**Background**

We build welding cells for small metalworking firms. They weld brackets and frames of up to a metre or so, and between batches the same arm loads parts. We need a floor-standing six-axis industrial arm for these cells. The control cabinet already exists.

**Goals**

- Payload 10 kg, with its centre of mass up to 120 mm in front of the tool flange and 50 mm off the flange's axis.
- Reach 1,393 mm from the first axis to the wrist centre.
- The whole arm swings at least 150° either way, to serve a table on each side.
- At least 110°/s on the three main axes and 250°/s on the wrist axes.
- Repeatability ±0.1 mm.
- Wrist no wider than 200 mm, with no cable hanging round it, so that it can reach into frames.
- Build cost up to €8,000 without the cabinet, at 400 arms a year.

**Constraints**

- Mass up to 180 kg, for our customers' floors and hoists.
- It stands on our pedestals: four M16 bolts on a 316 mm square.
- Tool flange to ISO 9409-1-40-4-M6.
- One plug connects it to the cabinet.
- If the control fails, the three main axes must still stop within their limits.
- Two shifts a day among weld spatter, grinding dust and splashes. Grease is changed with the arm bolted down.
- We have machining centres, lathes, a gear hobber, sheet-metal and welding shops, and an assembly hall. Foundries, forges, moulders, heat treaters, platers and drive suppliers are within a day's drive.

---

**1. What 10 kg at full stretch asks of each axis**

The payload weighs 98 N and its centre lies 110 + 120 = 230 mm beyond axis 5. At full stretch that is 1,463 mm from axis 2, or 144 Nm. I estimate the links beyond the shoulder at 42 kg, 0.6 m out on average, which adds 250 Nm.

| Axis | Holding torque needed | Rated / peak | Speed |
|---|---|---|---|
| 1 | none; about 60 kg·m² to turn | 490 / 1,225 Nm | 125°/s |
| 2 | about 395 Nm | 600 / 1,500 Nm | 150°/s |
| 3 | about 150 Nm | 240 / 612 Nm | 150°/s |
| 4 | 24 Nm with the hand | 41 / 123 Nm | 300°/s |
| 5 | 24 Nm with the hand | 29 / 56 Nm | 300°/s |
| 6 | 98 N × 0.05 m = 4.9 Nm | 7 / 23 Nm | 400°/s |

Motors of 1.5 kW drive axes 1 and 2, 750 W axis 3, 200 W axes 4 and 5, and 100 W axis 6. Axis 4 runs its motor fastest: 50 rpm × 91.9 = 4,600 of 5,000 rpm.

**2. Play at the end of a long arm**

One arcminute of play at the shoulder moves the load by 0.43 mm, so ordinary planetary gearboxes lose. Axes 1 to 3 get cycloidal reducers, and axes 4 to 6 strain wave reducers, which weigh only 0.7 and 0.5 kg at axes 5 and 6. All bring their own output bearings. At axis 4 that bearing sees about 120 Nm of its allowed 258 Nm.

**3. An upper arm on one side only**

A forked upper arm would need a second cheek where motors 2 and 3 stand. The reducers' carriers already run in two bearings, so one side is enough. The upper arm lies 74 to 143 mm to the far side and the forearm stays in the middle plane.

**4. The motor that turns the turret stays in the base**

On the turret, its 7.6 kg would turn with the arm and two more cables would twist through axis 1. It hangs in the base instead and drives a 94-tooth gear through a 26-tooth pinion. The reducer is hollow, so the harness rises through its centre. The price is service: a 130 mm motor doesn't pass the 108 × 74 mm hatch and must come out downwards.

**5. Two drives in a slim wrist**

A motor on axis 5 itself, outside the cheek, would reach at least 48 + 98 = 146 mm from the middle, against the 100 mm allowed. Motors 5 and 6 therefore lie across the wrist body, 215 and 145 mm behind axis 5, and drive by toothed belts. The covers end at 82 mm, so the wrist is 164 mm wide. Mitre gears turn the second drive into axis 6. Tilting the hand also turns this train, so the controller must compensate.

**6. Steel reducers on an aluminium arm**

Eighteen M10 screws at 38.6 kN each hold the shoulder. With friction of 0.15 they carry 38.6 × 0.15 × (12 × 0.042 + 6 × 0.028) = 3.9 kNm, against a peak of 1.5 kNm. A bare head would press 38,600 / 106 = 364 MPa into the casting, more than A356 bears. A hard steel ring under all the heads brings this to about 130 MPa. A356 yields at about 165 MPa, but only when heat treated to T6; the model doesn't name that state yet, and the castings must be ordered in it. The elbow has a like ring.

**7. Cables through four joints**

The harness runs through the hollow centres of axes 1 and 4. Motors occupy the centres of axes 2 and 3, so there it goes round in a conduit on the far side. Spatter would burn into the conduit's plastic, so slit sleeves of silicone-coated glass cloth cover it between glands and holders, closed on the side toward the arm. Like the looms' braided sleeves, they aren't drawn. Each joint gets a long free length. Axis 1 has at least 0.96 m for 170°, or 177° a metre; the conduit has 0.70 m for half of 245°. Break connectors in turret and elbow let finished looms go in.

**8. Stopping when control fails**

Axes 1 to 3 meet polyurethane buffers at both ends. On axis 1 a steel sleeve in the turret meets a lug on the base at 170.6°. I estimate an unbraked blow at 30 kN. At the lug's root that gives 30,000 × 16 / (41 × 18² / 6) = 217 MPa, too near the strength of grey iron, so the base is ductile iron, which yields at about 250 MPa. That margin is small for an estimate: the blow, and the notch at the lug's root, have to be worked out before release. The sleeve bends and is changed.

**9. Castings and cost at 400 a year**

Sand castings suit the hollow links. A closed hollow arm can't be milled in one piece, and die-casting tools would be spread over too few arms. Base and turret are ductile iron with 8 mm walls. The cast links beyond the shoulder are A356, because iron at the same wall would weigh 2.6 times as much.

The cost aim also decides repeated parts: one motor size for axes 1 and 2, one for 4 and 5, and one cover for both sides of the wrist. The spur gears' flanks stay as hardened, not ground. Their 0.12 mm of play at axis 1 becomes 0.12 / 70.5 / 32.54 × 1,393 = 0.07 mm at the wrist centre.

**10. Dirt out, grease in**

The covers over cables and belts sit on rubber or foam, and lip seals close the grease rooms. Each grease room has a way in and a way out, except reducer 5, which is sealed for life.

**Making**

- Base, turret: ductile iron, sand cast on cores, then machined.
- Upper arm, elbow housing and cover, forearm, wrist body and covers: A356, sand cast, heat treated to T6, seats machined.
- Spur gears: 16MnCr5, turned, hobbed, case hardened, bores and pilots ground.
- Shafts, tubes, trunnion, flange, stop sleeve: turned steel.
- Tilt housing and motor mount: milled aluminium. Pulleys and support ring: turned aluminium.
- Sheet covers, elbow lid, brackets, motor plate, connector box: laser-cut, bent where needed. Gaskets: die cut.
- Load rings: wear steel, laser-cut and ground. Hub liner: turned acetal. Encoder board: FR4.
- Bought: motors, reducers, mitre gears, belts, bearings, seals, buffers, connectors, conduit and its sleeves.

**Assembly and service**

1. Screw reducer 1 and the centre gear into the upturned turret; join it to the base; add motor 1 from below.
2. Fit reducer 2 and motor 2, then the upper arm with its load ring.
3. Build forearm, reducer 4, elbow housing and cover as one unit; add reducer 3 and motor 3; screw it to the upper arm.
4. Add wrist body, tilt housing, reducer 5, trunnion and support ring, then reducer 6 and the flange.
5. Draw in the wrist loom, then fit the wrist motors and tension the belts in their slots.
6. Fit the connector box and main loom; close bushes, glands and conduit round the cables, and the sleeves round the conduit.
7. Grease, close the covers and set the zeros with a two-pin gauge in the reamed holes.

Lift the arm on three legs: two eyes on the turret and an M10 eye bolt screwed into the elbow for the lift. Never use the turret's two alone: all three come off after each lift and are kept on one sling, so that those two are never found by themselves. The model shows the turret's two in place, as for a lift, but only the thread for the elbow's. Motor 1 comes out through an open pedestal, or with the base bolted to stands, after draining the grease and locking axis 1.

**Check against the brief**

| Target | Verdict |
|---|---|
| 10 kg at 120 / 50 mm | met; axis 5 is tightest, 24 of 29 Nm |
| Reach 1,393 mm | met: 160 + 575 + √(130² + 645²) |
| Swing 150° | met: 170° |
| Speeds | met: 125°/s or more, wrist 300°/s or more |
| ±0.1 mm | to be tested; gear play at axis 1 takes a good share |
| Wrist 200 mm, no hanging cable | width met: 164 mm; the arm's own cables run inside, but a welding torch's cable has no way through the wrist and must hang outside, so that half is missed |
| 180 kg | met: 160 kg |
| Pedestal, flange, one plug | met: four 18 mm holes for M16 on a 316 mm square; four M6 on a 40 mm circle; one connector of size 16B |
| Main axes stop | missed in the poses below; elsewhere buffers stand at both ends, a little beyond the working range. That they hold isn't shown on any of the three axes: the energy at full speed must be set against the buffers' travel and the strength of their seats. After a full-speed blow, links and neck screws must be checked |
| Spatter, dust, splashes | to be tested; sleeves cover the plastic conduit on the upper arm, but its glands and holders are bare plastic |
| Two shifts a day | life not shown; it must be worked out from the cells' duty cycle for reducers, belts and cables, and for the grease sealed in reducer 5. The buyer must say how many years are wanted |
| Grease change bolted down | met, except for sealed reducer 5; axis 6 needs the tool off |
| €8,000 | not costed; the parts list must be priced with suppliers' quotes before release; sand castings, repeated parts and unground flanks serve it |

Some poses are left to the controller. With the upper arm beyond 151° forward, it would meet the base's stop lug with axis 1 near 30°, and with axis 1 near −160° it would meet the connector box's plug from 131° on and the box itself from 141°. A forearm folded in under the upper arm can also strike the turret or the base.

The model that follows has none of this yet. Points 1 to 3 and the sums still open above hold up its release, point 4 only the wrist's castings:

1. Set axis 2's front buffer further out, to touch at 120°: squeezed flat, its 12 mm at 165 mm from the axis give 4°, which leaves 7° before the plug at 131° for the plug's cable, led straight down. It costs 35° of swing. That place lies about 100 mm in front of the drum and 44 mm beside the shoulder's foot, so the turret needs a cast nose under the buffer. Its shape has to be worked out: it must bear the blow and stay clear of the wrist when the forearm is folded in.
2. Fit switches on axes 2 and 3 that together cut the drives and drop the brakes, without the controller, before the forearm reaches the turret or the base; work out their angles from the braking distance.
3. Test the conduit in its sleeves, with its glands and holders, under spatter.
4. Ask the buyer whether the torch's cable may hang outside; if not, a wrist with a hollow axis 6 has to be worked out, with its width and cost.

design.py (build123d, millimetres) builds the pieces and their assembly, and ends with product, the parts list, where each made piece names the folder of its shop programs. Its other words: bodies: what moves as one, the first standing still; joins: how the copies of a body hold; joints: a tree, each at 0 in the pose drawn; couples: gears, screws, belts and cables; cables: drawn only; order: each copy with the way it comes from, and how far; show: about six seconds of the product at work; stands: false if it is held, hung or bolted down; mounted: what a wall, door or bench holds; yearly: how many are made in a year; spec: the ratings, loads, sizes and flows of such a product; drives: what moves each axis; tools: tool points with their payload. Part 1 of 5:

FILE: design.py
"""Six-axis industrial arm, 10 kg payload, 1,393 mm reach. Millimetres and degrees.

The arm points along -x. "Near" is the -y side, which carries motors 2, 3 and 4; the upper arm lies on the far side.
"""
import math
from bisect import bisect
from collections import namedtuple
from functools import cache
from itertools import accumulate

from build123d import *


# ---------------------------------------------------------------- axes and pose
SHOULDER_HEIGHT, SHOULDER_OFFSET = 430, 160
ARM_LENGTH, ELBOW_OFFSET, FOREARM_LENGTH, HAND_LENGTH = 575, 130, 645, 110
SWING, LEAN, LIFT, ROLL, TILT = -15, 41.5, 38.5, 8, 49  # axes 1 to 5, from the arm upright and the forearm level

BASE = Rot(0, 0, -SWING)
TURRET = Location()
SHOULDER = (-SHOULDER_OFFSET, SHOULDER_HEIGHT)  # x and z of axis 2
ARM = Pos(-SHOULDER_OFFSET, 0, SHOULDER_HEIGHT) * Rot(0, -LEAN, 0)
ELBOW = ARM * Pos(0, 0, ARM_LENGTH) * Rot(0, LIFT, 0)
ON_AXIS_4 = Pos(0, 0, ELBOW_OFFSET)
BARREL = ELBOW * ON_AXIS_4
FOREARM = BARREL * Rot(ROLL, 0, 0)
FORK = FOREARM * Pos(-FOREARM_LENGTH, 0, 0)
HAND = FORK * Rot(0, TILT - 90, 0)  # z along axis 6, from the wrist centre

# ---------------------------------------------------------------- shop standards
PITCH = {3: 0.5, 4: 0.7, 5: 0.8, 6: 1, 8: 1.25, 10: 1.5, 12: 1.75, 16: 2, 32: 1.5}
TAP_DRILL = {3: 2.5, 4: 3.3, 5: 4.2, 6: 5, 8: 6.8, 10: 8.5, 12: 10.2, 16: 14, 32: 30.5}
CLEARANCE = {3: 3.4, 4: 4.5, 5: 5.5, 6: 6.6, 8: 9, 10: 11}
HEAD = {3: 5.5, 4: 7, 5: 8.5, 6: 10, 8: 13, 10: 16}  # ISO 4762
KEY, BUTTON_KEY = {3: 2.5, 4: 3, 5: 4, 6: 5, 8: 6, 10: 8}, {3: 2, 4: 2.5, 5: 3}
LEAD = 0.6  # lead-in chamfer of seats and spigots
SLIP = 0.04  # a spigot is this much under its H7 seat
TIGHT = 0.02  # a seat that holds a bearing or a dowel is this much under it
DRAFT = 1.5
LOCK_WASHER_T, SEAL_WASHER_T = 0.5, 1
KEY_HEIGHT, KEYWAY_DEPTH = {2: 0.8, 3: 1.2, 5: 2, 6: 2.5}, {2: 1, 3: 1.4, 5: 2.3, 6: 2.8}  # DIN 6885, by the key's width: how far it stands out of its shaft, and the hub's keyway
FOAM_T, FOAM_SQUEEZED, FOAM_RIM = 2, 1.4, 7  # sponge rubber gaskets under the sheet covers
GAUGE_D, GAUGE_DEPTH = 3, 5  # zero marks: a reamed hole on either side of each joint; the two are in line, and take a two-pin gauge, when that axis is at zero
UP, DOWN, FAR, NEAR, REAR, FRONT = (0, 0, 1), (0, 0, -1), (0, 1, 0), (0, -1, 0), (1, 0, 0), (-1, 0, 0)
STANDING = (Align.CENTER, Align.CENTER, Align.MIN)


def spot(way, x, y, z):
    """A place on a face that looks that way; its z points out of the metal."""
    return Location(Plane((x, y, z), x_dir=UP if way[0] else REAR, z_dir=way))


def ring(face, circle, count, start=0):
    return [face * Rot(0, 0, start + 360 * k / count) * Pos(circle / 2, 0, 0) for k in range(count)]


def raised(spots, height):
    return [s * Pos(0, 0, height) for s in spots]


def opposite(spots, thickness=0):
    """The same holes, seen from the other side of a wall."""
    return [s * Pos(0, 0, -thickness) * Rot(180, 0, 0) for s in spots]


def placed(frame, spots):
    return [frame * s for s in spots]


def polar(centre, radius, angle):
    return centre[0] + radius * math.cos(math.radians(angle)), centre[1] + radius * math.sin(math.radians(angle))


# ---------------------------------------------------------------- bought drives; grams are given for each of their parts
MOTOR_PARTS, CYCLOID_PARTS, WAVE_PARTS = ("stator", "rotor", "brake", "encoder"), ("case", "carrier", "disc", "crank", "bearing", "input"), ("case", "output", "input")
# A motor's flange lies on z = 0 with its shaft along +z and its plugs toward +x. IEC-style square flanges.
Motor = namedtuple("Motor", "name frame length cap cap_d flange pilot pilot_h circle screw shaft shaft_l key plug end_screw end_tap grams")
FITTED = ", with oil seal, 24 V brake and absolute encoder"
# The 130 frame is the robot version with the short shaft; one with the general-purpose 55 shaft doesn't fit axis 1.
MOTOR_130 = Motor("AC servo motor 1.5 kW 7.2 Nm, 130 frame, short shaft 22 x 38, to 3500 rpm" + FITTED, 130, 128, 24, 100, 10, 110, 6, 145, 8, 22, 38, 6, 24, 6, 21, (4500, 1850, 1100, 150))
MOTOR_80 = Motor("AC servo motor 750 W 2.4 Nm, 80 frame, to 4500 rpm" + FITTED, 80, 114, 26, 62, 8, 70, 3, 90, 6, 19, 35, 6, 14, 5, 21, (1950, 720, 450, 80))
MOTOR_60 = Motor("AC servo motor 200 W 0.64 Nm, 60 frame, to 5000 rpm" + FITTED, 60, 80, 18, 46, 6, 50, 3, 70, 5, 14, 30, 5, 10, 0, 0, (780, 300, 170, 50))
MOTOR_60_TAPPED = MOTOR_60._replace(name=MOTOR_60.name + ", shaft end tapped", end_screw=5, end_tap=12)
MOTOR_40 = Motor("AC servo motor 100 W 0.32 Nm, 40 frame, to 5000 rpm" + FITTED, 40, 82, 18, 34, 5, 30, 2.5, 46, 4, 8, 25, 3, 8, 3, 8, (410, 135, 75, 30))
MOTOR_SEAM = 0.65  # the brake's housing begins this far along the motor

# A reducer's case seats on z = 0 and its output looks along +z. Outside sizes and ratings are those of its type
Cycloid = namedtuple("Cycloid", "name ratio pilot pilot_l flange flange_t nose carrier face case_circle case_count case_screw circle screw sun grams")
REDUCER_1 = Cycloid("hollow cycloidal reducer RV-50C, 32.54:1, 490 Nm", 32.54, 182, 10, 222, 23, 45, 140, 52, 208, 8, 8, 118, 10, 62, (3900, 4100, 1050, 120, 650, 400))
REDUCER_2 = Cycloid("cycloidal reducer RV-60N, 121:1, 600 Nm", 121, 150, 22, 183, 22, 38, 125, 48, 168, 16, 8, 84, 10, 20, (2400, 3900, 690, 140, 240, 340))
REDUCER_3 = Cycloid("cycloidal reducer RV-25N, 126:1, 245 Nm", 126, 110, 20, 133, 18, 32, 94, 44, 122, 16, 6, 72, 8, 24, (1100, 1700, 230, 70, 65, 220))
HOLD_FLANGE = 10  # the carrier begins this far inside the case, behind the spur stage
INNER_CIRCLE = 56  # of the second ring of screws in reducer 2
# Circle and angle of each carrier's dowel: clear of the screws, and of the cranks' wheels, so that an anvil reaches the carrier's back
CARRIER_DOWELS = {REDUCER_1: (REDUCER_1.circle, 152), REDUCER_2: (108, -15), REDUCER_3: (50, -15)}
Wave = namedtuple("Wave", "name ratio pilot pilot_l flange flange_t face boss case_circle circle screw grams")
REDUCER_4 = Wave("hollow strain wave reducer SHG-25-50-2UH, 50:1, with crossed roller bearing", 50, 62, 6, 110, 27, 55, 90, 77, 102, 4, (620, 600, 220))
REDUCER_5 = Wave("strain wave reducer CSG-17-80-2UJ, 80:1, with crossed roller bearing, sealed and greased for life", 80, 63, 22, 79, 6, 26, 38, 71, 27, 5, (440, 160, 95))
REDUCER_6 = Wave("strain wave reducer CSG-14-50-2UH, 50:1, with crossed roller bearing", 50, 48, 10, 73, 8, 29, 31, 65, 23, 4, (370, 105, 50))
Ring = namedtuple("Ring", "bore outside width")
CENTRE_BEARING, TRUNNION_BEARING, SHAFT_BEARING, LOCATING_BEARING = Ring(55, 72, 9), Ring(30, 42, 7), Ring(8, 19, 6), Ring(8, 24, 8)  # 6811, 6806, 698, 628
BASE_SEAL, SHOULDER_SEAL, ELBOW_SEAL, ROLL_SEAL, SHAFT_SEAL = Ring(45, 55, 7), Ring(35, 50, 8), Ring(30, 42, 7), Ring(25, 35, 7), Ring(10, 20, 7)
# A cable tube; z = 0 under its collar, which stops on the reducer's output. The output's bore grips only a short, thicker seat, so the seal's track passes it free; the bore is H7.
Tube = namedtuple("Tube", "d bore collar length seat seat_l grip")
BASE_TUBE, ROLL_TUBE, COLLAR_T = Tube(BASE_SEAL.bore, 41, 49, 101, 46, 14, 0.06), Tube(ROLL_SEAL.bore, 21, 28, 116, 26, 12, 0.04), 3
DOWEL, SMALL_DOWEL = 6, 4
DOWEL_SLOT_PLAY = SLIP, 1  # across and along. A dowel that only sets the angle stands in a slot, which points at the pilot or at the other dowel
MOTOR_RING_D, CARRIER_RING_D, FACE_CORD, FACE_GAP = 50, 34, 2, 1.55  # face seals: their bores, their cord, and the height that it is squeezed to
GREASE_THREAD, GREASE_TAP = 8, 12  # each grease room has a way in and, beyond its gears, a way out, shut by plugs; reducer 5 alone is filled for life
GREASE_PORT_D, GREASE_PORT_R = 6, 43  # in the output flange of reducer 1
BUFFER, BUFFER_SPAN, BUFFER_FOOT = (48, 26, 22), 28, 6  # polyurethane stop buffer on a steel foot, with two M5 screws
STUD_BUFFER_D, STUD_BUFFER_T, STUD_THREAD, STUD_L = 30, 12, 8, 8  # round polyurethane stop buffer on a stud
FITTING_THREAD, FITTING_BORE, FITTING_L, FITTING_TAP, FITTING_SEAT_D = 32, 25, 27, 11, 44  # conduit glands
CONDUIT_D, CONDUIT_BEND, BUSH_D, PLUG_D = 28.5, 88, 25, 16  # two-part corrugated conduit of size 23, slit cable bushes, blanking plugs
CLIP_D, SMALL_CLIP_D, CLIP_WALL, CLIP_BAND, CLIP_TAB_T = 19, 13, 2.5, 12, 1.6  # rubber-lined clips DIN 3016, a little under the size of their bundles
# Break connectors. Each half passes every hole on its cable's way, so that all looms go in finished
Connector = namedtuple("Connector", "section socket_z plug_l")
ELBOW_CONNECTOR, TURRET_CONNECTOR = Connector((11, 13, 1), (-9, 5), 8), Connector((20, 16, 3), (-6, 16), 12)


def clip_middle(d):
    """Of its loop, from its screw."""
    return Pos(-d / 2 - 8, 0, d / 2 + CLIP_WALL)


def motor_screws(motor):
    return ring(Location(), motor.circle, 4 if motor.frame > 40 else 2, 45)


def case_screws(reducer):
    return ring(Location(), reducer.case_circle, reducer.case_count, 180 / reducer.case_count)


def carrier_screws(reducer):
    """On the output face. The hollow reducer's pass right through its three posts."""
    face = Pos(0, 0, reducer.face)
    if reducer is REDUCER_1:
        return [s for a in (-20, 0, 20) for s in ring(face, reducer.circle, 3, a)]
    return ring(face, reducer.circle, 12) + (ring(face, INNER_CIRCLE, 6, 15) if reducer is REDUCER_2 else [])


def carrier_dowel(reducer):
    circle, angle = CARRIER_DOWELS[reducer]
    return ring(Pos(0, 0, reducer.face), circle, 1, angle)


def output_screws(face, reducer):
    """Of the two wrist reducers."""
    return ring(face, reducer.circle, 6, 30)


# ---------------------------------------------------------------- base and axis 1
PLATE, PLATE_T, PLATE_CORNER, FOOT_R = 360, 24, 16, 188
COLUMN_R, COLUMN_TOP_R, COLUMN_TOP, COLUMN_WALL = 179, 174.5, 172, 8
NECK_R, BASE_SEAT_Z, DECK_Z, MOTOR_1_Z, GEAR_FLOOR_Z = 119, 210, 163, 160, 180  # deck and neck
ANCHOR_SPAN, ANCHOR_D, ANCHOR_SEAT_D, LOCATING_D = 316, 18, 34, 12
ANCHORS = [spot(UP, x * ANCHOR_SPAN / 2, y * ANCHOR_SPAN / 2, PLATE_T - 2) for x in (-1, 1) for y in (-1, 1)]
LOCATING_HOLES = [spot(DOWN, x, -x * 110 / 165, 0) for x in (-165, 165)]
MODULE, BASE_PINION_TEETH, CENTRE_GEAR_TEETH, BACKLASH = 1.5, 26, 94, 0.06
MOTOR_1_OFFSET = MODULE * (BASE_PINION_TEETH + CENTRE_GEAR_TEETH) / 2
# Motor 1 hangs inside the base, and its plugs are reached through the hatch. It is let down through an open pedestal, or with the base bolted on stands,
# after the grease has been drained and the zero gauge has locked axis 1; never from under a hanging arm
MOTOR_1 = Pos(-MOTOR_1_OFFSET, 0, MOTOR_1_Z) * Rot(0, 0, 90)
MOTOR_1_SEAT, MOTOR_1_RECESS, PINION_WELL_D, PINION_WELL_DEPTH = spot(DOWN, -MOTOR_1_OFFSET, 0, MOTOR_1_Z), MOTOR_130.pilot_h + 0.2, 46, 40
SEAT_1 = Pos(0, 0, BASE_SEAT_Z)
CARRIER_1 = SEAT_1 * Rot(0, 0, 60)
BASE_CASE_GRIP = 35  # the two heads over motor 1 lie sunk, clear of its pilot
BASE_CASE_SCREWS = raised(opposite(placed(SEAT_1, case_screws(REDUCER_1))), BASE_CASE_GRIP)  # where their heads bear
BASE_MOTOR_SCREWS = sorted(opposite(placed(MOTOR_1, motor_screws(MOTOR_130))), key=lambda s: round(s.position.X))  # the outer two pass through the deck
CENTRE_BEARING_Z, BASE_SEAL_Z = GEAR_FLOOR_Z - CENTRE_BEARING.width, 162
CENTRE_SEAT_D = CENTRE_BEARING.outside + 0.02  # the bearing is pressed on the centre gear, and its outer ring slides into the base, with retaining compound of medium strength
BASE_GREASE_Z = 190
BASE_GREASE_WAY = spot(FAR, 0, NECK_R + 1, BASE_GREASE_Z)  # the way in, under reducer 1; with axis 1 at zero it lies behind the plug in the turret's skirt
BASE_DRAIN = spot(DOWN, 0, 62, MOTOR_1_Z)  # in the floor of the gear room, behind the hatch
BRACKET_X, BRACKET_SCREWS, BRACKET_LAND = 140, [spot(DOWN, 112, y, MOTOR_1_Z) for y in (-20, 20)], (60, 142, -32, 32, 6)
BASE_HATCH, BASE_HATCH_SIZE, HATCH_COVER = spot(FAR, 0, 183, 81), (108, 74, 12), (132, 98, 10)  # opening and cover: width, height, corner
HATCH_SCREWS, HATCH_PAD = [Pos(x, y, 0) for x in (-58, 0, 58) for y in (-43, 43)], (HATCH_COVER[0] + 10, HATCH_COVER[1] + 4)
BOX_FRONT, BOX_REAR, BOX_WIDTH, BOX_FLOOR, BOX_TOP = 189, 305, 170, 4, 92
WINDOW, WINDOW_Z = (124, 54, 10), 51  # width, height, corner
TRAY_SCREWS = [spot(REAR, BOX_FRONT, y, z) for y in (-70, 70) for z in (34, 78)]
# Axis 1 stops at 170.6 degrees either way: a sleeve in the turret meets a buffer on either side of a lug. A blow at full speed bends the sleeve, which is then changed.
STOP_LUG_T, STOP_LUG_X, STOP_LUG_Z, STOP_RIB_X, STOP_RIB_WIDTH = 18, (-209, -176), (130, 171), -186.5, 42
STOP_LUG_ROOT = spot(FRONT, STOP_LUG_X[1], 0, STOP_LUG_Z[0])
BASE_BUFFERS = [spot((0, side, 0), -192, side * STOP_LUG_T / 2, 154) for side in (-1, 1)]
STOP_RADIUS, STOP_D, STOP_LENGTH, STOP_SOCKET, STOP_GRIP = 190, 20, 64, 30, 56
SWING_GAUGE = Rot(0, 0, 60)
BASE_GAUGE = SWING_GAUGE * spot(REAR, 176, 0, 160)

# ---------------------------------------------------------------- turret and axis 2
DRUM_R, DRUM_TOP_R, DRUM_FOOT, DRUM_TOP, SHELF_Z, TURRET_WALL = 173, 167, 174, 305, 266, 8
SLOPE_TOP_X, SLOPE_FOOT_X, BROW_X, BROW_BLEND, TOP_FRONT_X = 70, 112, -50, 8, -26
CEILING_Z, CHAMBER_FLOOR, CHAMBER_ROOF = 258, 268, 298
HUB_R, HUB_FOOT_R, HUB_TOP = 84, 132, 278  # the hub stands well out beyond the carrier's pilot and runs out into the floor
TUBE_SEAT, HUB_BORE = spot(DOWN, 0, 0, BASE_SEAT_Z + REDUCER_1.face), 60
CASE_CLEARANCE = 1.5  # the cored brow is milled clear of the nose and the flange of reducer 1, round which it turns
CASE_RELIEFS = [(spot(DOWN, 0, 0, BASE_SEAT_Z + top + CASE_CLEARANCE), d + 2 * CASE_CLEARANCE) for d, top in ((REDUCER_1.flange, REDUCER_1.flange_t), (REDUCER_1.pilot, REDUCER_1.nose))]
LINER_BORE, LINER_FLANGE, LINER_HEIGHT, LINER_R, LINER_PLAY = 40, 64, 16.5, 9, 0.3  # the harness leaves the hub over a plastic trumpet
HARNESS_CLIP, MOTOR_2_CLIP = spot(UP, 17.5, 38, HUB_TOP), spot(UP, 28.5, -38, HUB_TOP)  # where the twist of axis 1 ends
TURRET_SOCKET, SOCKET_LUG, SOCKET_LUG_T = spot(NEAR, 14, -58, HUB_TOP + TURRET_CONNECTOR.section[1] / 2), spot(FAR, -16, -TURRET_CONNECTOR.section[1] / 2, 0), 3
RING_R, RING_FAR, EAR_FACE, EAR_LEAN, EAR_TOE_X = 115, 56, -72, 10.5, -196
MOTOR_2_Y, SEAT_2_Y, PAD_SIZE, RECESS_2_D = -95, 30, 134, 188
LUG_X, LUG_WIDTH, LEDGE_X, LEDGE_Y = 205, 84, (-80, 64), 178
RATING_PAD = (-10, 46, 208, 274, 8)  # on the drum's near side: x from and to, z from and to, corner
SHOULDER_RANGE = (-90, 155)
MOTOR_2 = spot(FAR, SHOULDER[0], MOTOR_2_Y, SHOULDER[1])
SEAT_2 = spot(FAR, SHOULDER[0], SEAT_2_Y, SHOULDER[1])
# The arm is lifted on three legs, from these two eyes and from a transport eye in the elbow, with axes 2 and 3 at 30 degrees, so that the forearm is level, and the others at zero.
# The legs are 1.58, 1.57 and 0.78 m long and meet 1.9 m above the floor face, 1.5 m over the centre of gravity; each bears a quarter of the weight or more.
EYES = [spot(UP, 42, 171, DRUM_TOP), spot(UP, 48, -122, DRUM_TOP)]  # the far one stands clear of the upper arm
OUTLET, OUTLET_R = Rot(0, 0, 120), 95  # the grease of axis 1 leaves above its reducer, through a cast column, to a screw plug under the white cap
TURRET_BUFFER, TURRET_PLUG = spot(UP, 0, 106, DRUM_TOP), OUTLET * Pos(OUTLET_R, 0, DRUM_TOP)
OUTLET_POCKET, OUTLET_POCKET_D, OUTLET_POCKET_DEPTH = OUTLET * spot(DOWN, GREASE_PORT_R + 5, 0, TUBE_SEAT.position.Z), 18, 7
OUTLET_WAY, OUTLET_WAY_D, OUTLET_WAY_L = OUTLET * Pos(GREASE_PORT_R + 8, 0, TUBE_SEAT.position.Z + 1) * Rot(0, -115, 0), 5, 48
OUTLET_SEAT, OUTLET_DEPTH = TURRET_PLUG * Pos(0, 0, -7), 18
TURRET_GAUGES = [SWING_GAUGE * spot(REAR, 173.5, 0, 184), spot(FRONT, SHOULDER[0] - RING_R - 1, 44, SHOULDER_HEIGHT)]
SKIRT_PLUG, SHOULDER_GREASE_WAY = spot(FAR, 0, 170.5, BASE_GREASE_Z), spot(REAR, SHOULDER[0] + RING_R + 1, 5, SHOULDER_HEIGHT)
TURRET_STOP = spot(DOWN, STOP_RADIUS, 0, DRUM_FOOT)
TURRET_FITTING = spot(FAR, -50, LEDGE_Y, 283)
TURRET_BUSH = spot(NEAR, -102, -89, 324)
TOP_COVER_X, COVER_Y, COVER_T = (-24, 50), 86, 1.52
TOP_COVER_SCREWS = [spot(UP, x, y, DRUM_TOP) for x in (-17, 43) for y in (-79, 79)]
TOP_WINDOW = (-17, 39, 70)  # x from, x to, half width
REAR_COVER_X, REAR_COVER_TIP = (52, 156), 50
REAR_COVER_PATH, COVER_BEND, REAR_COVER_TAPER_X = [(REAR_COVER_X[0], DRUM_TOP), (SLOPE_TOP_X + 2, DRUM_TOP), (SLOPE_FOOT_X + 4, SHELF_Z), (REAR_COVER_X[1], SHELF_Z)], 2, 126
SLOPE_ANGLE = math.degrees(math.atan2(DRUM_TOP - SHELF_Z, REAR_COVER_PATH[2][0] - REAR_COVER_PATH[1][0]))
SLOPE = Pos(REAR_COVER_PATH[1][0], 0, DRUM_TOP) * Rot(0, SLOPE_ANGLE, 0) * Pos(27, 0, -FOAM_SQUEEZED)  # the machined land under the rear cover's gasket
REAR_WINDOW, SLOPE_END = (33, 120, 5), 28  # on that land: the window's length, width and corner, and where the land ends
REAR_COVER_SCREWS = [spot(UP, x, side * y, z) for x, y, z in ((59, 76, DRUM_TOP), (142, 44, SHELF_Z)) for side in (-1, 1)]

# ---------------------------------------------------------------- upper arm
ROOT_R, HEAD_R, FRONT_BOW, BACK_BOW = 101, 77, 2800, 6000  # the sides are arcs of these radii
ARM_NEAR, ARM_FAR, ARM_WALL, ARM_HUB_WALL, ARM_PILOT_DEPTH, ARM_FLOOR = 74, 140, 7, 12, 4, 12  # far side and walls
ARM_PARTING, ARM_BOSS_D, ARM_BOSS_Y, ARM_MOUTH_D, ARM_COVER_T = (ARM_NEAR + ARM_FAR) / 2, 134, 143, 104, 4.76
# The room inside, at its ends and at each rib, as z, front, back and corner
ARM_STATIONS, RIB_T, RIB_HEIGHT = [(-94, -91, 101.5, 92), (150, -99.5, 82.5, 10), (300, -97, 75, 10), (440, -87, 71, 10), (645, -62.5, 69.5, 69)], 6, 9
ARM_HUBS = {0: REDUCER_2, ARM_LENGTH: REDUCER_3}
ARM_SEATS = {z: spot(FAR, 0, ARM_NEAR + ARM_PILOT_DEPTH - r.face, z) for z, r in ARM_HUBS.items()}
ARM_BOSSES = [spot(FAR, 0, ARM_BOSS_Y, z) for z in ARM_HUBS]
ARM_COVER_SCREWS = ring(Location(), 120, 6)
ARM_DRAINS = [spot(FAR, 0, ARM_NEAR + ARM_PILOT_DEPTH + ARM_FLOOR, z) for z in ARM_HUBS]
# The carriers' screws, class 12.9, bear on hard steel rings that spread their preload over the aluminium
LOAD_RINGS = {REDUCER_2: Ring(36, 101, 4.5), REDUCER_3: Ring(53, 91, 4.5)}
OUTLET_PIPE_L, OUTLET_PIPE_FLATS, ARM_COVER_HOLE = 60, 13, 16  # a pipe brings each reducer's grease out through the cover
CLAMP_FOOT, CLAMP_SPAN, CLAMP_HEIGHT = (58, 20, 6), 46, 22  # conduit holder: its foot, its screws and the height of its bore
CLAMPS = [spot(FAR, 0, ARM_BOSS_Y, z) for z in (320, 400)]  # near mid-arm, so that each joint has a long free loop
CLAMP_SCREWS = [Pos(x, 0, 0) for x in (-CLAMP_SPAN / 2, CLAMP_SPAN / 2)]
# Axis 2 stops a fifth of a degree beyond its forward range on a buffer in the brow
RELIEF_X, BROW_BUFFER_Y, BROW_BUFFER_Z = -120, 100, 165  # as the upper arm sees them
BROW_BUFFER = Pos(SHOULDER[0], 0, SHOULDER[1]) * Rot(0, -SHOULDER_RANGE[1], 0) * Pos(RELIEF_X, ARM_FAR, BROW_BUFFER_Z) * Rot(0, 0, DRAFT) * spot(REAR, 0, BROW_BUFFER_Y - ARM_FAR, 0)
ARM_GAUGES = [spot(FRONT, -ROOT_R - 0.5, 92, 0), spot(REAR, HEAD_R + 0.5, 92, ARM_LENGTH)]
ARM_PLUGS = [spot(way, x, y, z) for way, y in ((NEAR, ARM_NEAR), (FAR, ARM_FAR)) for x, z in ((-50, 376), (38, 238))]  # the far two
ARM_BUFFER, NOTCH = spot(REAR, 66, 93, 499), (54, 108)  # the notch's length, and the y it reaches

# ---------------------------------------------------------------- elbow, axes 3 and 4
# Rows of a loft: x along axis 4, bottom, top, far side, near side, fullness, parting.
BARREL_FRONT, BARREL_REAR, BARREL_WALL = -100, 18, 7
BARREL_ROWS = [(-108, -72, 72, -72, 72, 2, 0), (-64, -74, 75, -72, 75, 2, 0), (-34, -75, 79, -72, 88, 2.3, 0), (-10, -76, 82, -72, 99, 2.6, 0), (26, -76, 82, -72, 101, 2.6, 0)]
HOOD_ROWS = [(10, -76, 82, -72, 101, 2.6, 0), (30, -76, 82, -71, 100, 2.6, 0), (58, -75, 79, -67, 84, 3.4, 0), (90, -72, 77, -65, 66, 5, 0), (124, -70, 75, -64, 54, 6, 0)]
KNUCKLE_R, KNUCKLE_FAR, KNUCKLE_LEDGE, KNUCKLE_BLEND, MOTOR_3_Y, RECESS_3_D = 81, 68, 73, 8, -48, 137
MOTOR_3, MOTOR_3_PAD = spot(FAR, 0, MOTOR_3_Y, 0), (92, 92, 12)
SEAT_3 = spot(FAR, 0, ARM_NEAR + ARM_PILOT_DEPTH - REDUCER_3.face, 0)
SEAT_4, BULKHEAD_T, MOUTH_D, MOUTH_DEPTH, GEAR_ROOM_R = spot(FRONT, -30, 0, 0), 12, 116, 48, 47
ROLL_PINION_TEETH, ROLL_GEAR_TEETH = 31, 57
MOTOR_4_OFFSET = MODULE * (ROLL_PINION_TEETH + ROLL_GEAR_TEETH) / 2
HOOD_PLATE_X, HOOD_REAR, HOOD_FOOT, HOOD_WALL, NICHE_Y, NICHE_TOP = 28, 116, -55, 6, -33, 60
MOTOR_4 = spot(FRONT, HOOD_PLATE_X, -MOTOR_4_OFFSET, 0) * Rot(0, 0, -90)
MOTOR_4_LAND = (NICHE_Y - 1.5, 48, 8)  # the machined land under it: to this y and z, with this corner
HOOD_SCREWS = [spot(REAR, BARREL_REAR, y, z) for y, z in ((-76, 41), (-76, -41), (-42, -43), (46, 30), (-10, 54))]
HOOD_DOWELS = [spot(REAR, BARREL_REAR, y, z) for y, z in ((-58, 46), (50, -36))]
HOOD_SLOT = Location(Plane(HOOD_DOWELS[1].position, x_dir=HOOD_DOWELS[0].position - HOOD_DOWELS[1].position, z_dir=REAR))
ROLL_CASE_THREADS = ring(spot(DOWN, 0, 0, 0), REDUCER_4.case_circle, 16, 11.25)
ROLL_CASE_SCREWS = placed(SEAT_4, ROLL_CASE_THREADS)
HATCH, LID, LID_CENTRE, LID_T = (71, 47, 8), (94, 62, 13), (16, 37), 1.9  # opening and lid: width, height, corner
LID_FACE = spot(REAR, HOOD_REAR, *LID_CENTRE)
LID_SCREWS = [Pos(z, y, 0) for z in (-17, 17) for y in (-41.5, 41.5)]
PAD_Z, ELBOW_PAD_X, HOOD_PAD_X, PAD_Y = 88, (-72, -12), (36, 94), (-22, 52)  # for a wire feeder
ELBOW_PAD_HOLES = [spot(UP, x, 20, ELBOW_OFFSET + PAD_Z) for x in (-60, -24)]
TRANSPORT_EYE = spot(UP, -25, 3, ELBOW_OFFSET + PAD_Z)  # over the bulkhead, for an eye bolt DIN 580 M10 that comes off once the arm is bolted down
HOOD_PAD_HOLES = [spot(UP, x, 20, PAD_Z) for x in (47, 83)]
NIPPLE = spot(UP, 4, -24, ELBOW_OFFSET + 79)
# Axis 3 stops a degree or two beyond either end of its range by one lug: a buffer under it meets the upper arm's front edge, and its rear face the buffer on the arm's back
ELBOW_RANGE, ELBOW_LUG_Y, ELBOW_LUG_Z, ELBOW_LUG_HEEL = (-80, 150), (73, 113), (88, 118), -52
ELBOW_LUG_FACE = Pos(ELBOW_LUG_HEEL, ELBOW_LUG_Z[0]) * Rot(0, 0, ELBOW_RANGE[1] + 1 - 180)  # from the side; its x looks out of the rear face
ELBOW_BUFFER = spot(DOWN, -81, 96, ELBOW_LUG_Z[0])
ELBOW_GAUGES = [spot(REAR, KNUCKLE_R - 0.5, 58, 0), spot(FAR, BARREL_FRONT + 8, 73, ELBOW_OFFSET)]
ELBOW_GREASE_WAYS = [spot(DOWN, 0, 4, -KNUCKLE_R), spot(FAR, -8, 72, ELBOW_OFFSET)]  # into axis 3, and out of the axis 4 gears
DUCT, DUCT_D, DUCT_WIDTH, DUCT_DEPTH, DUCT_BOSS = spot(REAR, BARREL_REAR, 38, 52), 22, 32, 52, (28, 76, 69)  # the harness passes the gear room
ELBOW_FITTING = spot(FAR, -24, 67, DUCT.position.Z)  # far enough forward to stay clear of the upper arm while the buffer gives
DUCT_BOSS_FRONT, DUCT_WALL = ELBOW_FITTING.position.X - 21, 6
HOOD_DUCT, HOOD_DUCT_D, HOOD_BUSH = spot(FRONT, BARREL_REAR, 41, DUCT.position.Z), 28, spot(NEAR, 66, NICHE_Y, -35)
# Behind the lid, a bracket carries the sockets of motors 3 to 6, and on axis 4 the clip of the wrist's cables
PANEL_FOOT_X, PANEL_X, PANEL_WEB_Z, PANEL_WIDTH, PANEL_BEND, PANEL_KEY_HOLE = HOOD_PLATE_X + 2, 70, SMALL_CLIP_D / 2 + CLIP_WALL, 62, 1.5, 8
PANEL_SCREWS = [spot(REAR, PANEL_FOOT_X, y, 19.5) for y in (-9, 33)]
ELBOW_SOCKETS = [spot(REAR, PANEL_X, LID_CENTRE[0] + y, z) for y in (22.5, 7.5, -7.5, -22.5) for z in (46, 31)]  # motor by motor, power over encoder
WRIST_CLIP = spot(DOWN, 42, -clip_middle(SMALL_CLIP_D).position.X, PANEL_WEB_Z) * Rot(0, 0, -90)

# ---------------------------------------------------------------- forearm (z from the reducer's output face) and wrist
FOREARM_SEAT = SEAT_4 * Pos(0, 0, REDUCER_4.face)
FOREARM_SKIN = [(72, 16.5), (70, 60), (66, 107), (56, 134), (41, 158), (35.5, 178), (34, 200), (35, 220)]  # radius, z
FOREARM_WALL, SPIGOT_D, NECK_BORE, NECK_PILOT, NECK_SPIGOT, NECK_CIRCLE = 5.5, 114, 30, 60, 2.5, 48
NECK_Z = FOREARM_SKIN[-1][1]
NECK_RELIEF = 0.3  # the shoulder round the spigot stands back, so that only the face with the screws bears
FOREARM_SCREWS = ring(spot(DOWN, 0, 0, 0), REDUCER_4.circle, 12)
NECK_SCREWS, NECK_DOWEL = ring(Pos(0, 0, NECK_SPIGOT), NECK_CIRCLE, 6, 30), ring(Pos(0, 0, NECK_SPIGOT), NECK_CIRCLE, 1)
WRIST_END = FOREARM_LENGTH + FOREARM_SEAT.position.X - NECK_Z  # x from the wrist centre
WRIST_NECK, WRIST_FLANGE_T, WRIST_BORE, BACK_FACE_D = spot(FRONT, WRIST_END, 0, 0), 9, 32, 57
WRIST_R, WRIST_SIDE, WRIST_WALL = 48, 58, 5.5
WRIST_ROWS = [(-WRIST_R, -48, 48, -70, 70, 8, 0), (60, -48, 48, -70, 70, 8, 0), (276, -48, 48, -70, 70, 8, 0), (296, -43, 43, -67, 67, 5.5, 0),
              (312, -38, 38, -58, 58, 3.6, 0), (328, -35.5, 35.5, -42, 42, 2.4, 0), (339, -35, 35, -35, 35, 2, 0), (346, -35, 35, -35, 35, 2, 0)]
FORK_GAP, FORK_DEPTH, FORK_WALL, ACCESS_D = 82, 104, 7, 62
WRIST_LUG = (-34, 2, -54, -20, 4)  # under the near cheek: x from and to, z from and to, corner
POCKET_Y, POCKET_R = 48, 41  # the belt rooms
POCKET_ENDS = [(268, 5), (300, 28)]  # x and corner of the far one, and of the near one, which runs on over the hand hole
COVER_PARTING, COVER_WALL, COVER_SEAT, COVER_BOSS_D = WRIST_SIDE - 2, 4, 10, 11
GASKET_T, GASKET_SQUEEZED, GASKET_R, GASKET_END = 1, 0.85, 46, 309.5
COVER_RIM = WRIST_SIDE + GASKET_SQUEEZED
COVER_ROWS = [(-47, -46.5, 46.5, -26, 26, 3.4, 0), (60, -46.5, 46.5, -26, 26, 3.4, 0), (240, -46.5, 46.5, -26, 26, 3.4, 0), (310, -44, 44, -23, 23, 3, 0)]
COVER_SCREWS = [spot(FAR, x, WRIST_SIDE, z) for x in (58, 178, 256) for z in (-38, 38)]
SIDES = [Location(), Rot(180, 0, 0)]  # far and near
CHEEK = spot(FAR, 0, POCKET_Y, 0)
CHEEK_SCREWS = ring(CHEEK, REDUCER_5.case_circle, 6)
PULLEY_TEETH, BELT_PITCH, BELT_WIDTH, BELT_BACK, BELT_Y = 24, 5, 9, 1.5, 62.5  # HTD 5M
BELT_LENGTHS = [550, 410]
WRIST_MOTOR_X = [(length - PULLEY_TEETH * BELT_PITCH) / 2 for length in BELT_LENGTHS]
# Motor 5 sits deep in its mount, with its plugs toward the neck, under the hand hole. The plugs of motor 6 lie behind the fork plug.
MOUNT, MOUNT_STEP, MOUNT_EAR_T = (96, 60, 4), 8, 4.5
MOUNT_SCREWS = [Pos(x, y, MOUNT_STEP) for x in (-40, 40) for y in (-22, 22)]
MOTOR_5 = spot(FAR, WRIST_MOTOR_X[0], POCKET_Y - MOUNT_STEP, 0)
MOTOR_6 = SIDES[1] * spot(FAR, WRIST_MOTOR_X[1], POCKET_Y, 0) * Rot(0, 0, 180)
# The windows of the far and the near side, as x from, x to, half height and corner; through the last one a key reaches the neck's screws
MOTOR_5_WINDOW = (182, 248, 32, 3)  # in both sides, so that no cored face stands behind the motor's body
WRIST_WINDOWS = [[(124, 166, 20, 6), MOTOR_5_WINDOW, (240, 258, 9, 3)], [(113, 169, 23.5, 6), MOTOR_5_WINDOW, (187, 295, 26, 12)]]
MOTOR_PLATE, MOTOR_PLATE_T, PLATE_SLOT = (46, 72, 4), 4.76, 4
PLATE_SCREWS = [Pos(x, y, 0) for x in (-14, 14) for y in (-30, 30)]
SLOT_WASHER_D, SLOT_WASHER_T = 9, 0.8  # captive on the screws that hold the belts' tension, and wide enough to bridge their slots
WRIST_MOTOR_HOLES = [placed(MOTOR_5, MOUNT_SCREWS), placed(MOTOR_6, PLATE_SCREWS)]
PULLEY_D, PULLEY_WIDTH, PULLEY_RIM_D, PULLEY_RIM_T, PULLEY_Y = 37.05, 14, 43, 1.5, 60
GROOVE_DEPTH, GROOVE_R, GROOVE_TIP_R, GROOVE_FLANK = 2.16, 1.56, 0.48, 7  # the groove of HTD 5M, JB/T 7512.2: depth, bottom and tip radius, and the lean of each flank
END_WASHERS = {3: Ring(3.2, 12, 1), 5: Ring(5.5, 18, 2)}  # under the screws that draw the pulleys against their shoulders
FOREARM_GAUGE, WRIST_GAUGE = spot(FAR, 0, FOREARM_SKIN[0][0] + 0.5, 26), spot(DOWN, 0, 45, -WRIST_R + 0.5)

# The tilt housing: z along axis 6
HUB_D, HUB_WIDTH, HUB_END, NOSE_D, NOSE_FLOOR_Z = 84, 78, 38, 77, 56
PILOT_RELIEF = 0.2  # reducer 6 bears on its flange alone; its pilot ends short of the floor and of the locating bearing
SEAT_6_Z = NOSE_FLOOR_Z + PILOT_RELIEF + REDUCER_6.pilot_l
SEAT_5 = CHEEK * Rot(180, 0, 0)
OUTPUT_5_Y = POCKET_Y - REDUCER_5.face
TILT_WALL, MITRE_ROOM_D, REDUCER_5_ROOM_D = 5, 42, 66
TILT_SCREWS = output_screws(spot(FAR, 0, OUTPUT_5_Y, 0), REDUCER_5)
TILT_DATUM, TILT_DATUM_D = spot(FAR, 0, OUTPUT_5_Y, 0), 12  # a reamed hole that brings the seats of both sides into line
TRUNNION_SEAT, TRUNNION_D, TRUNNION_T = spot(NEAR, 0, -33, 0), 58, 6
TRUNNION_SCREWS = ring(TRUNNION_SEAT, 50, 6)
SEAT_6 = Pos(0, 0, SEAT_6_Z)
HAND_CASE_SCREWS = ring(SEAT_6, REDUCER_6.case_circle, 6)
MITRE_TEETH, MITRE_MODULE, MITRE_BACK, MITRE_BORE, MITRE_HUB = 20, 1, 20, 6, 16
MITRE_KEY, MITRE_KEY_Z, MITRE_SCREW_Z, MITRE_SCREW_L = 2, 14, 16, 4  # DIN 6885 A; the key drives the gear, and the set screw on it takes up the play
# Either bevel shaft lies in a stepped bore, where each bearing and the seal has its own seat, lead-in and shoulder. z along that shaft, from the wrist centre
BEARING_Z, SHAFT_SEAL_Z, SHAFT_Z, SHOULDER_BORE = (24, 48), 31, (8, 73), 16.8
SEAL_MOUTH_Z, SEAL_LEAD_ANGLE, SEAL_WAY_D = 40, 30, SHAFT_SEAL.outside + 2 * LEAD  # the seal's rim touches nothing before its lead-in
END_FLOAT = 0.1  # between the shaft's collar and the inner bearing
SHAFT_KEY, SHAFT_KEY_L, SHAFT_KEY_Z = 3, 10, 66  # DIN 6885 A; as wide as the keys that motor 6 and reducer 5 have on their 8 shafts, so that one broach cuts all three pulleys
MITRE_GREASE_WAYS = [spot(way, way[0] * HUB_D / 2, 0, 5) for way in (FRONT, REAR)]
NOSE_PORT, NOSE_PORT_D, NOSE_GREASE_Z, NOSE_GREASE_DEPTH = Rot(0, 0, 30) * Pos(17, 0, 0), 4, 48, 21  # into reducer 6, whose way out is under the tool
NOSE_GREASE_WAY = Rot(0, 0, 30) * spot(REAR, NOSE_D / 2, 0, NOSE_GREASE_Z)
HAND_GAUGES = [spot(FRONT, -HUB_D / 2, 33, 0), spot(FRONT, -NOSE_D / 2, 0, 46)]
TRUNNION_BEARING_Z, TRUNNION_SEAT_D = 45, TRUNNION_BEARING.outside - TIGHT
SHAFT_SEAT_D, LOCATING_SEAT_D = SHAFT_BEARING.outside - TIGHT / 2, LOCATING_BEARING.outside - TIGHT / 2
FLANGE_D, FLANGE_RECESS, FLANGE_RECESS_DEPTH, FLANGE_CIRCLE, FLANGE_PIN = 50, 25, 10, 40, 6  # ISO 9409-1-40-4-M6
OUTPUT_6_Z = SEAT_6_Z + REDUCER_6.face
TOOL_SCREWS, TOOL_PIN = ring(Pos(0, 0, HAND_LENGTH), FLANGE_CIRCLE, 4, 45), ring(Pos(0, 0, HAND_LENGTH), FLANGE_CIRCLE, 1)
FLANGE_SCREWS, FLANGE_SEAT_D = output_screws(Pos(0, 0, OUTPUT_6_Z), REDUCER_6), 7.5
FLANGE_GAUGE = spot(FRONT, -FLANGE_D / 2, 0, OUTPUT_6_Z + 5)

# ---------------------------------------------------------------- connector box
BOX_T, BOX_BEND, LIP_HEIGHT, LIP_X = 2.66, 3, 26, (198, 296)
TRAY_WIDTH = BOX_WIDTH - 2 * BOX_T
FLOOR_TOP = BOX_FLOOR + BOX_T
TAPE_WIDTH, TAPE_T, TAPE_SQUEEZED = 6, 3, 2  # sponge rubber in the lid, on the edges of the tray's end walls
BOX_SCREWS = [spot((0, side, 0), x, side * TRAY_WIDTH / 2, 21) for side in (-1, 1) for x in (209, 285)]
SOCKET, SOCKET_CUTOUT = spot(REAR, BOX_REAR, 20, 62), (35, 82)  # heavy-duty connector, size 16B
SOCKET_SCREWS = [SOCKET * Pos(z, y, 0) for z in (-16, 16) for y in (-51.5, 51.5)]
BOARD_SIZE, BOARD_T, BOARD_HOLES, STANDOFF = (80, 96), 1.6, [Pos(x, y, 0) for x in (-35, 35) for y in (-43, 43)], 8
BOARD = Pos(247, -24, BOX_FLOOR + STANDOFF)
ENCODER_PLUGS = [(x, y) for x in (-18, -6) for y in (-24, 0, 24)]  # on the board
TRUNK_PLUG, BATTERY_PLUG, PLUG_HEIGHT = (11, 4), (24, 40), 7
BATTERY, BATTERY_SIZE = Pos(247, 45, FLOOR_TOP), (56, 32, 18)
BATTERY_SCREWS = [BATTERY * Pos(x, 0, 0) for x in (-34, 34)]
EARTH_STUD = Pos(255, 67, FLOOR_TOP)
BRACKET_T, BRACKET_WIDTH, BRACKET_HOLE, HARNESS_Z = 3.04, 60, 44, 40
CLINCH_HOLE = {3: 4.2, 4: 5.4}


# ================================================================ features
def outline(*corners):
    """A face on XY through (x, y) or (x, y, size): a size above 0 rounds that corner, one below 0 chamfers it."""
    edges, ends = [], []
    for k, corner in enumerate(corners):
        here, size = Vector(corner[:2]), corner[2] if len(corner) > 2 else 0
        back, on = ((Vector(corners[(k + step) % len(corners)][:2]) - here).normalized() for step in (-1, 1))
        half = math.acos(max(-1, min(1, back.dot(on)))) / 2
        reach = size / math.tan(half) if size > 0 else -size
        ends.append((here + back * reach, here + on * reach))
        if size > 0:
            edges.append(Edge.make_tangent_arc(ends[-1][0], -back, ends[-1][1]))
        elif size < 0:
            edges.append(Edge.make_line(*ends[-1]))
    edges += [Edge.make_line(a[1], b[0]) for a, b in zip(ends, ends[1:] + ends[:1]) if (a[1] - b[0]).length > 1e-6]
    face = Face(Wire(edges))
    return face if face.normal_at().Z > 0 else -face


def oblong(x0, x1, y0, y1, corner=0):
    return outline((x0, y0, corner), (x1, y0, corner), (x1, y1, corner), (x0, y1, corner))


def centred(width, height, corner=0):
    return oblong(-width / 2, width / 2, -height / 2, height / 2, corner)


def disc(radius, x=0, y=0):
    return Face(Wire.make_circle(radius, Plane((x, y, 0))))

def turned(*corners):
    """The solid that a profile of (radius, z) corners sweeps about z."""
    return Solid.revolve(Plane.XZ * outline(*corners), 360, Axis.Z)


def drafted(profile, near, far, near_draft=DRAFT, far_draft=DRAFT, parting=0):
    """A side profile (x, z), drawn out to the near and the far side with draft from the parting."""
    face = profile.faces()[0]
    face = face if face.normal_at().Z > 0 else -face
    halves = [Solid.extrude_taper(face, (0, 0, near), near_draft)] if near else []
    halves += [Solid.extrude_taper(face, (0, 0, far), far_draft).mirror(Plane.XY)] if far else []
    return spot(NEAR, 0, parting, 0) * (halves[0].fuse(halves[1]).clean() if near and far else halves[0])


def rod(place, d, z0, z1):
    return place * Solid.make_cylinder(d / 2, z1 - z0, Plane((0, 0, z0)))


def block(x0, x1, y0, y1, z0, z1):
    return Solid.make_box(x1 - x0, y1 - y0, z1 - z0, Plane((x0, y0, z0)))


def bore(spots, d, depth, lead=0, over=0):
    """Holes into a face, with a lead-in chamfer; over clears what stands above the face."""
    mouth = [(d / 2 + lead, 0), (d / 2, -lead)] if lead else [] if over else [(d / 2, 0)]
    top = [(0, over), (d / 2 + lead, over)] if over else [(0, 0)]
    tool = turned(*top, *mouth, (d / 2, -depth), (0, -depth))
    add([s * tool for s in spots], mode=Mode.SUBTRACT)


def spot_face(spots, d, height=8):
    add([rod(s, d, 0, height) for s in spots], mode=Mode.SUBTRACT)


def tap(spots, size, depth, through=False):
    """Threads are drawn at their major diameter; a blind one is drilled three pitches deeper."""
    drilled, r, core = depth + 3 * PITCH[size], size / 2, TAP_DRILL[size] / 2
    tool = turned((0, 0), (r, 0), (r, -depth), *([(0, -depth)] if through else [(core, -depth), (core, -drilled), (0, -drilled)]))
    add([s * tool for s in spots], mode=Mode.SUBTRACT)


def grease_way(spots, depth):
    """A drilled way with the thread of a plug at its mouth."""
    tap(spots, GREASE_THREAD, GREASE_TAP, through=True)
    bore(spots, TAP_DRILL[GREASE_THREAD], depth)


def gauge_holes(spots):
    bore(spots, GAUGE_D, GAUGE_DEPTH)


def remove(*solids):
    for solid in solids:
        add(solid, mode=Mode.SUBTRACT)


def attach(*solids):
    for solid in solids:
        add(solid)


def cut(face, depth, place=Location()):
    """Removes what lies over a face on that place, or under it if the depth is negative."""
    add(place * Solid.extrude(face, (0, 0, depth)), mode=Mode.SUBTRACT)


def slot_outline(d):
    across, along = DOWEL_SLOT_PLAY
    return centred(d + along, d + across, (d + across) / 2)


def dowel_slots(spots, d, depth):
    for place in spots:
        cut(slot_outline(d), -depth, place)


def buffer_screws(place):
    return [place * Pos(x, 0, 0) for x in (-BUFFER_SPAN / 2, BUFFER_SPAN / 2)]


def folded(points, thickness, radius):
    """The section of a bent sheet whose right-hand face runs through the points."""
    ways = [(Vector(b) - Vector(a)).normalized() for a, b in zip(points, points[1:])]
    right, left = [], []
    for point, before, after in zip(points, ways[:1] + ways, ways + ways[-1:]):
        turn, across = before.cross(after).Z, Vector(UP).cross(before + after) / (1 + before.dot(after))
        inner, outer = (radius, radius + thickness) if abs(turn) > 1e-6 else (0, 0)
        right.append((*point, outer if turn > 0 else inner))
        left.append((point[0] + across.X * thickness, point[1] + across.Y * thickness, inner if turn > 0 else outer))
    return outline(*right, *left[::-1])


def spur_teeth(teeth):
    """An involute gear's face, 20 degrees, with a tooth on +x."""
    pitch_r, angle = MODULE * teeth / 2, math.radians(20)
    base_r, root_r, tip_r = pitch_r * math.cos(angle), pitch_r - 1.25 * MODULE, pitch_r + MODULE
    involute = lambda a: math.tan(a) - a
    half = lambda r: math.degrees((math.pi * MODULE / 2 - BACKLASH) / (2 * pitch_r) + involute(angle) - involute(math.acos(min(base_r / r, 1))))
    foot_r, step, edges = root_r + 0.3 * MODULE, 360 / teeth, []
    root_half = half(foot_r) + math.degrees(0.2 * MODULE / root_r)
    for k in range(teeth):
        at = lambda r, a: polar((0, 0), r, k * step + a)
        for side in (-1, 1):
            edges.append(Edge.make_three_point_arc(*(at(r, side * half(r)) for r in (foot_r, pitch_r, tip_r))))
            edges.append(Edge.make_line(at(foot_r, side * half(foot_r)), at(root_r, side * root_half)))
        edges += [Edge.make_line(at(tip_r, -half(tip_r)), at(tip_r, half(tip_r))), Edge.make_line(at(root_r, root_half), at(root_r, step - root_half))]
    return Face(Wire(edges))


# ================================================================ lofts
def section(x, y0, y1, z0, z1, n, mid, slope, side):
    """The outline across X at x: y0 to y1 wide at height mid, z0 to z1 high. n: 2 an ellipse, 3 full, 6 nearly square; (above, below) if they differ. Both halves lean in from mid by slope, the draft."""
    y, half, edges = (y0 + y1) / 2, (y1 - y0) / 2, []
    for high, power in zip((z1 - mid, z0 - mid), n if isinstance(n, tuple) else (n, n)):
        if abs(high) < 1e-6:
            edges.append(Edge.make_line((x, y1, mid), (x, y0, mid)))
            continue
        lean = min(slope * abs(high), 0.6 * half)
        turns = [k * math.pi / 400 for k in range(401)]
        rise = [abs(math.sin(t)) ** (2 / power) if 0 < k < 400 else 0 for k, t in enumerate(turns)]
        fine = [Vector(x, y + (half - lean * r) * math.copysign(abs(math.cos(t)) ** (2 / power), math.cos(t)), mid + high * r) for t, r in zip(turns, rise)]
        run = [0, *accumulate((b - a).length for a, b in zip(fine, fine[1:]))]
        spots = [(bisect(run, s := run[-1] * k / 12) - 1, s) for k in range(1, 12)]
        points = [fine[0], *(fine[i] + (fine[i + 1] - fine[i]) * ((s - run[i]) / (run[i + 1] - run[i])) for i, s in spots), fine[-1]]
        ways = [Vector(0, -lean, way * high).normalized() * (run[-1] / 12) for way in (1, -1)]
        edges.append(Edge.make_spline(points, ways, parameters=list(range(13)), scale=False))
    return Wire([edges[side < 0], Edge.make_line((x, y0, mid), (x, y1, mid))] if side else edges)


def rounded(s, depth, how):
    """Rows that close the end s over depth: a "dome", a barrel about "y" or "z" (which narrows at its tip, for draft), or "flat" with an edge of that radius."""
    x, y0, y1, z0, z1, n, mid = s
    y, out = (y0 + y1) / 2, []
    for f in (0.12, 0.2, 0.3, 0.4, 0.5, 0.6, 0.7, 0.8, 0.87, 0.93, 0.97, 0.99, 1):
        fy, fz = {"dome": (f, f), "y": (1, f), "z": (f, 1 - (1 - f) ** 4 * 1.3), "flat": (1, 1)}[how]
        edge = abs(depth) * (1 - f) * (how == "flat")
        out.append((x + depth * (1 - math.sqrt(1 - f * f)), y + (y0 - y) * fy + edge, y + (y1 - y) * fy - edge, mid + (z0 - mid) * fz + edge, mid + (z1 - mid) * fz - edge, n, mid))
    return out


def even(rows):
    """Rows at even steps, on curves that pass through the given ones and never overshoot them: a loft through uneven sections bulges."""
    flat = [(*r[:5], *(r[5] if isinstance(r[5], tuple) else (r[5], r[5])), r[6]) for r in rows]
    steps = [math.hypot(b[0] - a[0], max(abs(v - u) for u, v in zip(a[1:5], b[1:5]))) for a, b in zip(flat, flat[1:])]
    rates = [[(v - u) / h for u, v in zip(a, b)] for a, b, h in zip(flat, flat[1:], steps)]
    slopes = [rates[0], *([2 * p * q / (p + q) if p * q > 0 else 0 for p, q in zip(a, b)] for a, b in zip(rates, rates[1:])), rates[-1]]
    out, count = [], min(max(round(sum(steps) / 15), 20), 40)
    for i in range(count):
        s, k = i * sum(steps) / (count - 1), 0
        while k < len(steps) - 1 and s > steps[k]:
            s, k = s - steps[k], k + 1
        t, h = s / steps[k], steps[k]
        r = [(1 + 2 * t) * (1 - t) ** 2 * a + t * (1 - t) ** 2 * h * p + t * t * (3 - 2 * t) * b + t * t * (t - 1) * h * q for a, b, p, q in zip(flat[k], flat[k + 1], slopes[k], slopes[k + 1])]
        out.append((*r[:5], (r[5], r[6]), r[7]))
    return out


def laid(rows, wall, start, end, past):
    rows = [(*r[:5], r[5] if len(r) > 5 else 2.5, r[6] if len(r) > 6 else (r[3] + r[4]) / 2) for r in rows]
    if wall:
        slope = lambda k, i: (rows[min(k + 1, len(rows) - 1)][i] - rows[max(k - 1, 0)][i]) / (rows[min(k + 1, len(rows) - 1)][0] - rows[max(k - 1, 0)][0])
        rows = [(r[0], *(r[i] + wall * math.hypot(1, slope(k, i)) * (1 if i % 2 else -1) for i in range(1, 5)), *r[5:]) for k, r in enumerate(rows)]
    for way, how in ((1, start), (-1, end)):
        first, rest = (rows[0], rows[1:]) if way > 0 else (rows[-1], rows[-2::-1])
        first = (first[0] + way * (wall if how else -past * bool(wall)), *first[1:])
        rows = ((rounded(first, way * max(how[0] - wall, 1), how[1]) if how else [first]) + rest)[::way]
    return even(rows)


def body(rows, wall=0.0, start=None, end=None, side=0, past=1.0, draft=1.5, at=Plane.XY):
    """A smooth solid along X through rows (x, y0, y1, z0, z1, n, mid); n and mid may be left off; mid = z0 (a flat bottom) is for solid bodies with square or dome ends only.
    start, end: (depth, "dome", "y", "z" or "flat") closes that end inside the first or last x, round or with an edge radius, and the next row lies further in than depth; None cuts it square and leaves it open.
    With wall: the room inside, which runs past an open end. side: 1 or -1 gives only what lies above or below mid; a room then reaches 1 past it, so that a half shell is the one less the other. at: where X, Y and Z lie."""
    rows = [(*r[:6], r[6] - side * bool(wall)) for r in laid(rows, wall, start, end, past)]
    near = [(rows[max(k - 1, 0)], rows[min(k + 1, len(rows) - 1)]) for k in range(len(rows))]
    steep = [min(math.hypot(1, max(abs(b[1] - a[1]), abs(b[2] - a[2])) / (b[0] - a[0])), 4) for a, b in near]
    return Solid.make_loft([at * section(*r, math.tan(math.radians(draft)) * s, side) for r, s in zip(rows, steep)])


def sideways(y=0, z=0):
    """The plane of a loft whose rows are parted at that y."""
    return Plane((0, y, z), x_dir=REAR, z_dir=NEAR)


# ================================================================ castings: a skin with its stock, less its rooms, then machined
@cache
def base_skin():
    with BuildPart() as skin:
        extrude(Pos(0, 0, -3) * centred(PLATE + 1, PLATE + 1, PLATE_CORNER), PLATE_T + 3, taper=DRAFT)
        add(turned((0, -3), (FOOT_R + 1, -3), (FOOT_R, PLATE_T + 3, 2), (COLUMN_R, PLATE_T + 3, 6), (COLUMN_TOP_R, COLUMN_TOP, 4),
                   (NECK_R + 1, COLUMN_TOP, 5), (NECK_R, BASE_SEAT_Z + 3), (0, BASE_SEAT_Z + 3)))
        extrude(Pos(0, 0, -3) * oblong(120, BOX_FRONT + 4.5, -BOX_WIDTH / 2 - 3, BOX_WIDTH / 2 + 3, 6), BOX_TOP + 6, taper=DRAFT)  # pad of the connector box
        _, y, z = BASE_HATCH.position
        extrude(Pos(0, 0, -3) * oblong(-HATCH_PAD[0] / 2, HATCH_PAD[0] / 2, 120, y + 5.5, 6), z + HATCH_PAD[1] / 2 + 3, taper=DRAFT)  # pad of the hatch
        extrude(Pos(0, 0, -3) * oblong(STOP_RIB_X, -160, -STOP_RIB_WIDTH / 2, STOP_RIB_WIDTH / 2, 8), COLUMN_TOP, taper=DRAFT)
        (tip, root), (foot, top) = STOP_LUG_X, STOP_LUG_Z
        lug = outline((root + 6, foot - 50), (root - 4, foot - 50), (tip - 0.5, foot - 6, 10), (tip, top, 4), (root + 6, top))
        add(Plane.XZ.offset(-STOP_LUG_T / 2 - 3) * Solid.extrude(lug, (0, 0, STOP_LUG_T + 6)))  # the stop lug, on its gusset
    return skin.part


@cache
def base_room():
    with BuildPart() as room:
        add(turned((0, -3), (COLUMN_R - COLUMN_WALL, -3), (COLUMN_TOP_R - COLUMN_WALL + 1, DECK_Z, 3), (0, DECK_Z)))
        with BuildSketch(Plane.XY.offset(MOTOR_1_Z - 2)):  # lands for the motor and the bracket
            Circle(76)
            with Locations((-MOTOR_1_OFFSET + 2, 0)):
                RectangleRounded(MOTOR_130.frame - 4, MOTOR_130.frame + 2, 14)
            add(oblong(*BRACKET_LAND))
        extrude(amount=10, mode=Mode.SUBTRACT)
        remove(block(-175, -162, -15, 15, STOP_LUG_Z[0] - 12, DECK_Z + 1))
        add(turned((0, 150), (20, 150), (20, GEAR_FLOOR_Z + 2), (88, GEAR_FLOOR_Z + 2, 4), (88, BASE_SEAT_Z + 3), (0, BASE_SEAT_Z + 3)))  # gear room
    return room.part


def stop_lug_side(side):
    """Room for a buffer and the sleeve, seen from the front."""
    return oblong(0, 70, *sorted((side * STOP_LUG_T / 2, side * (STOP_LUG_T / 2 + 20))), 8.5)
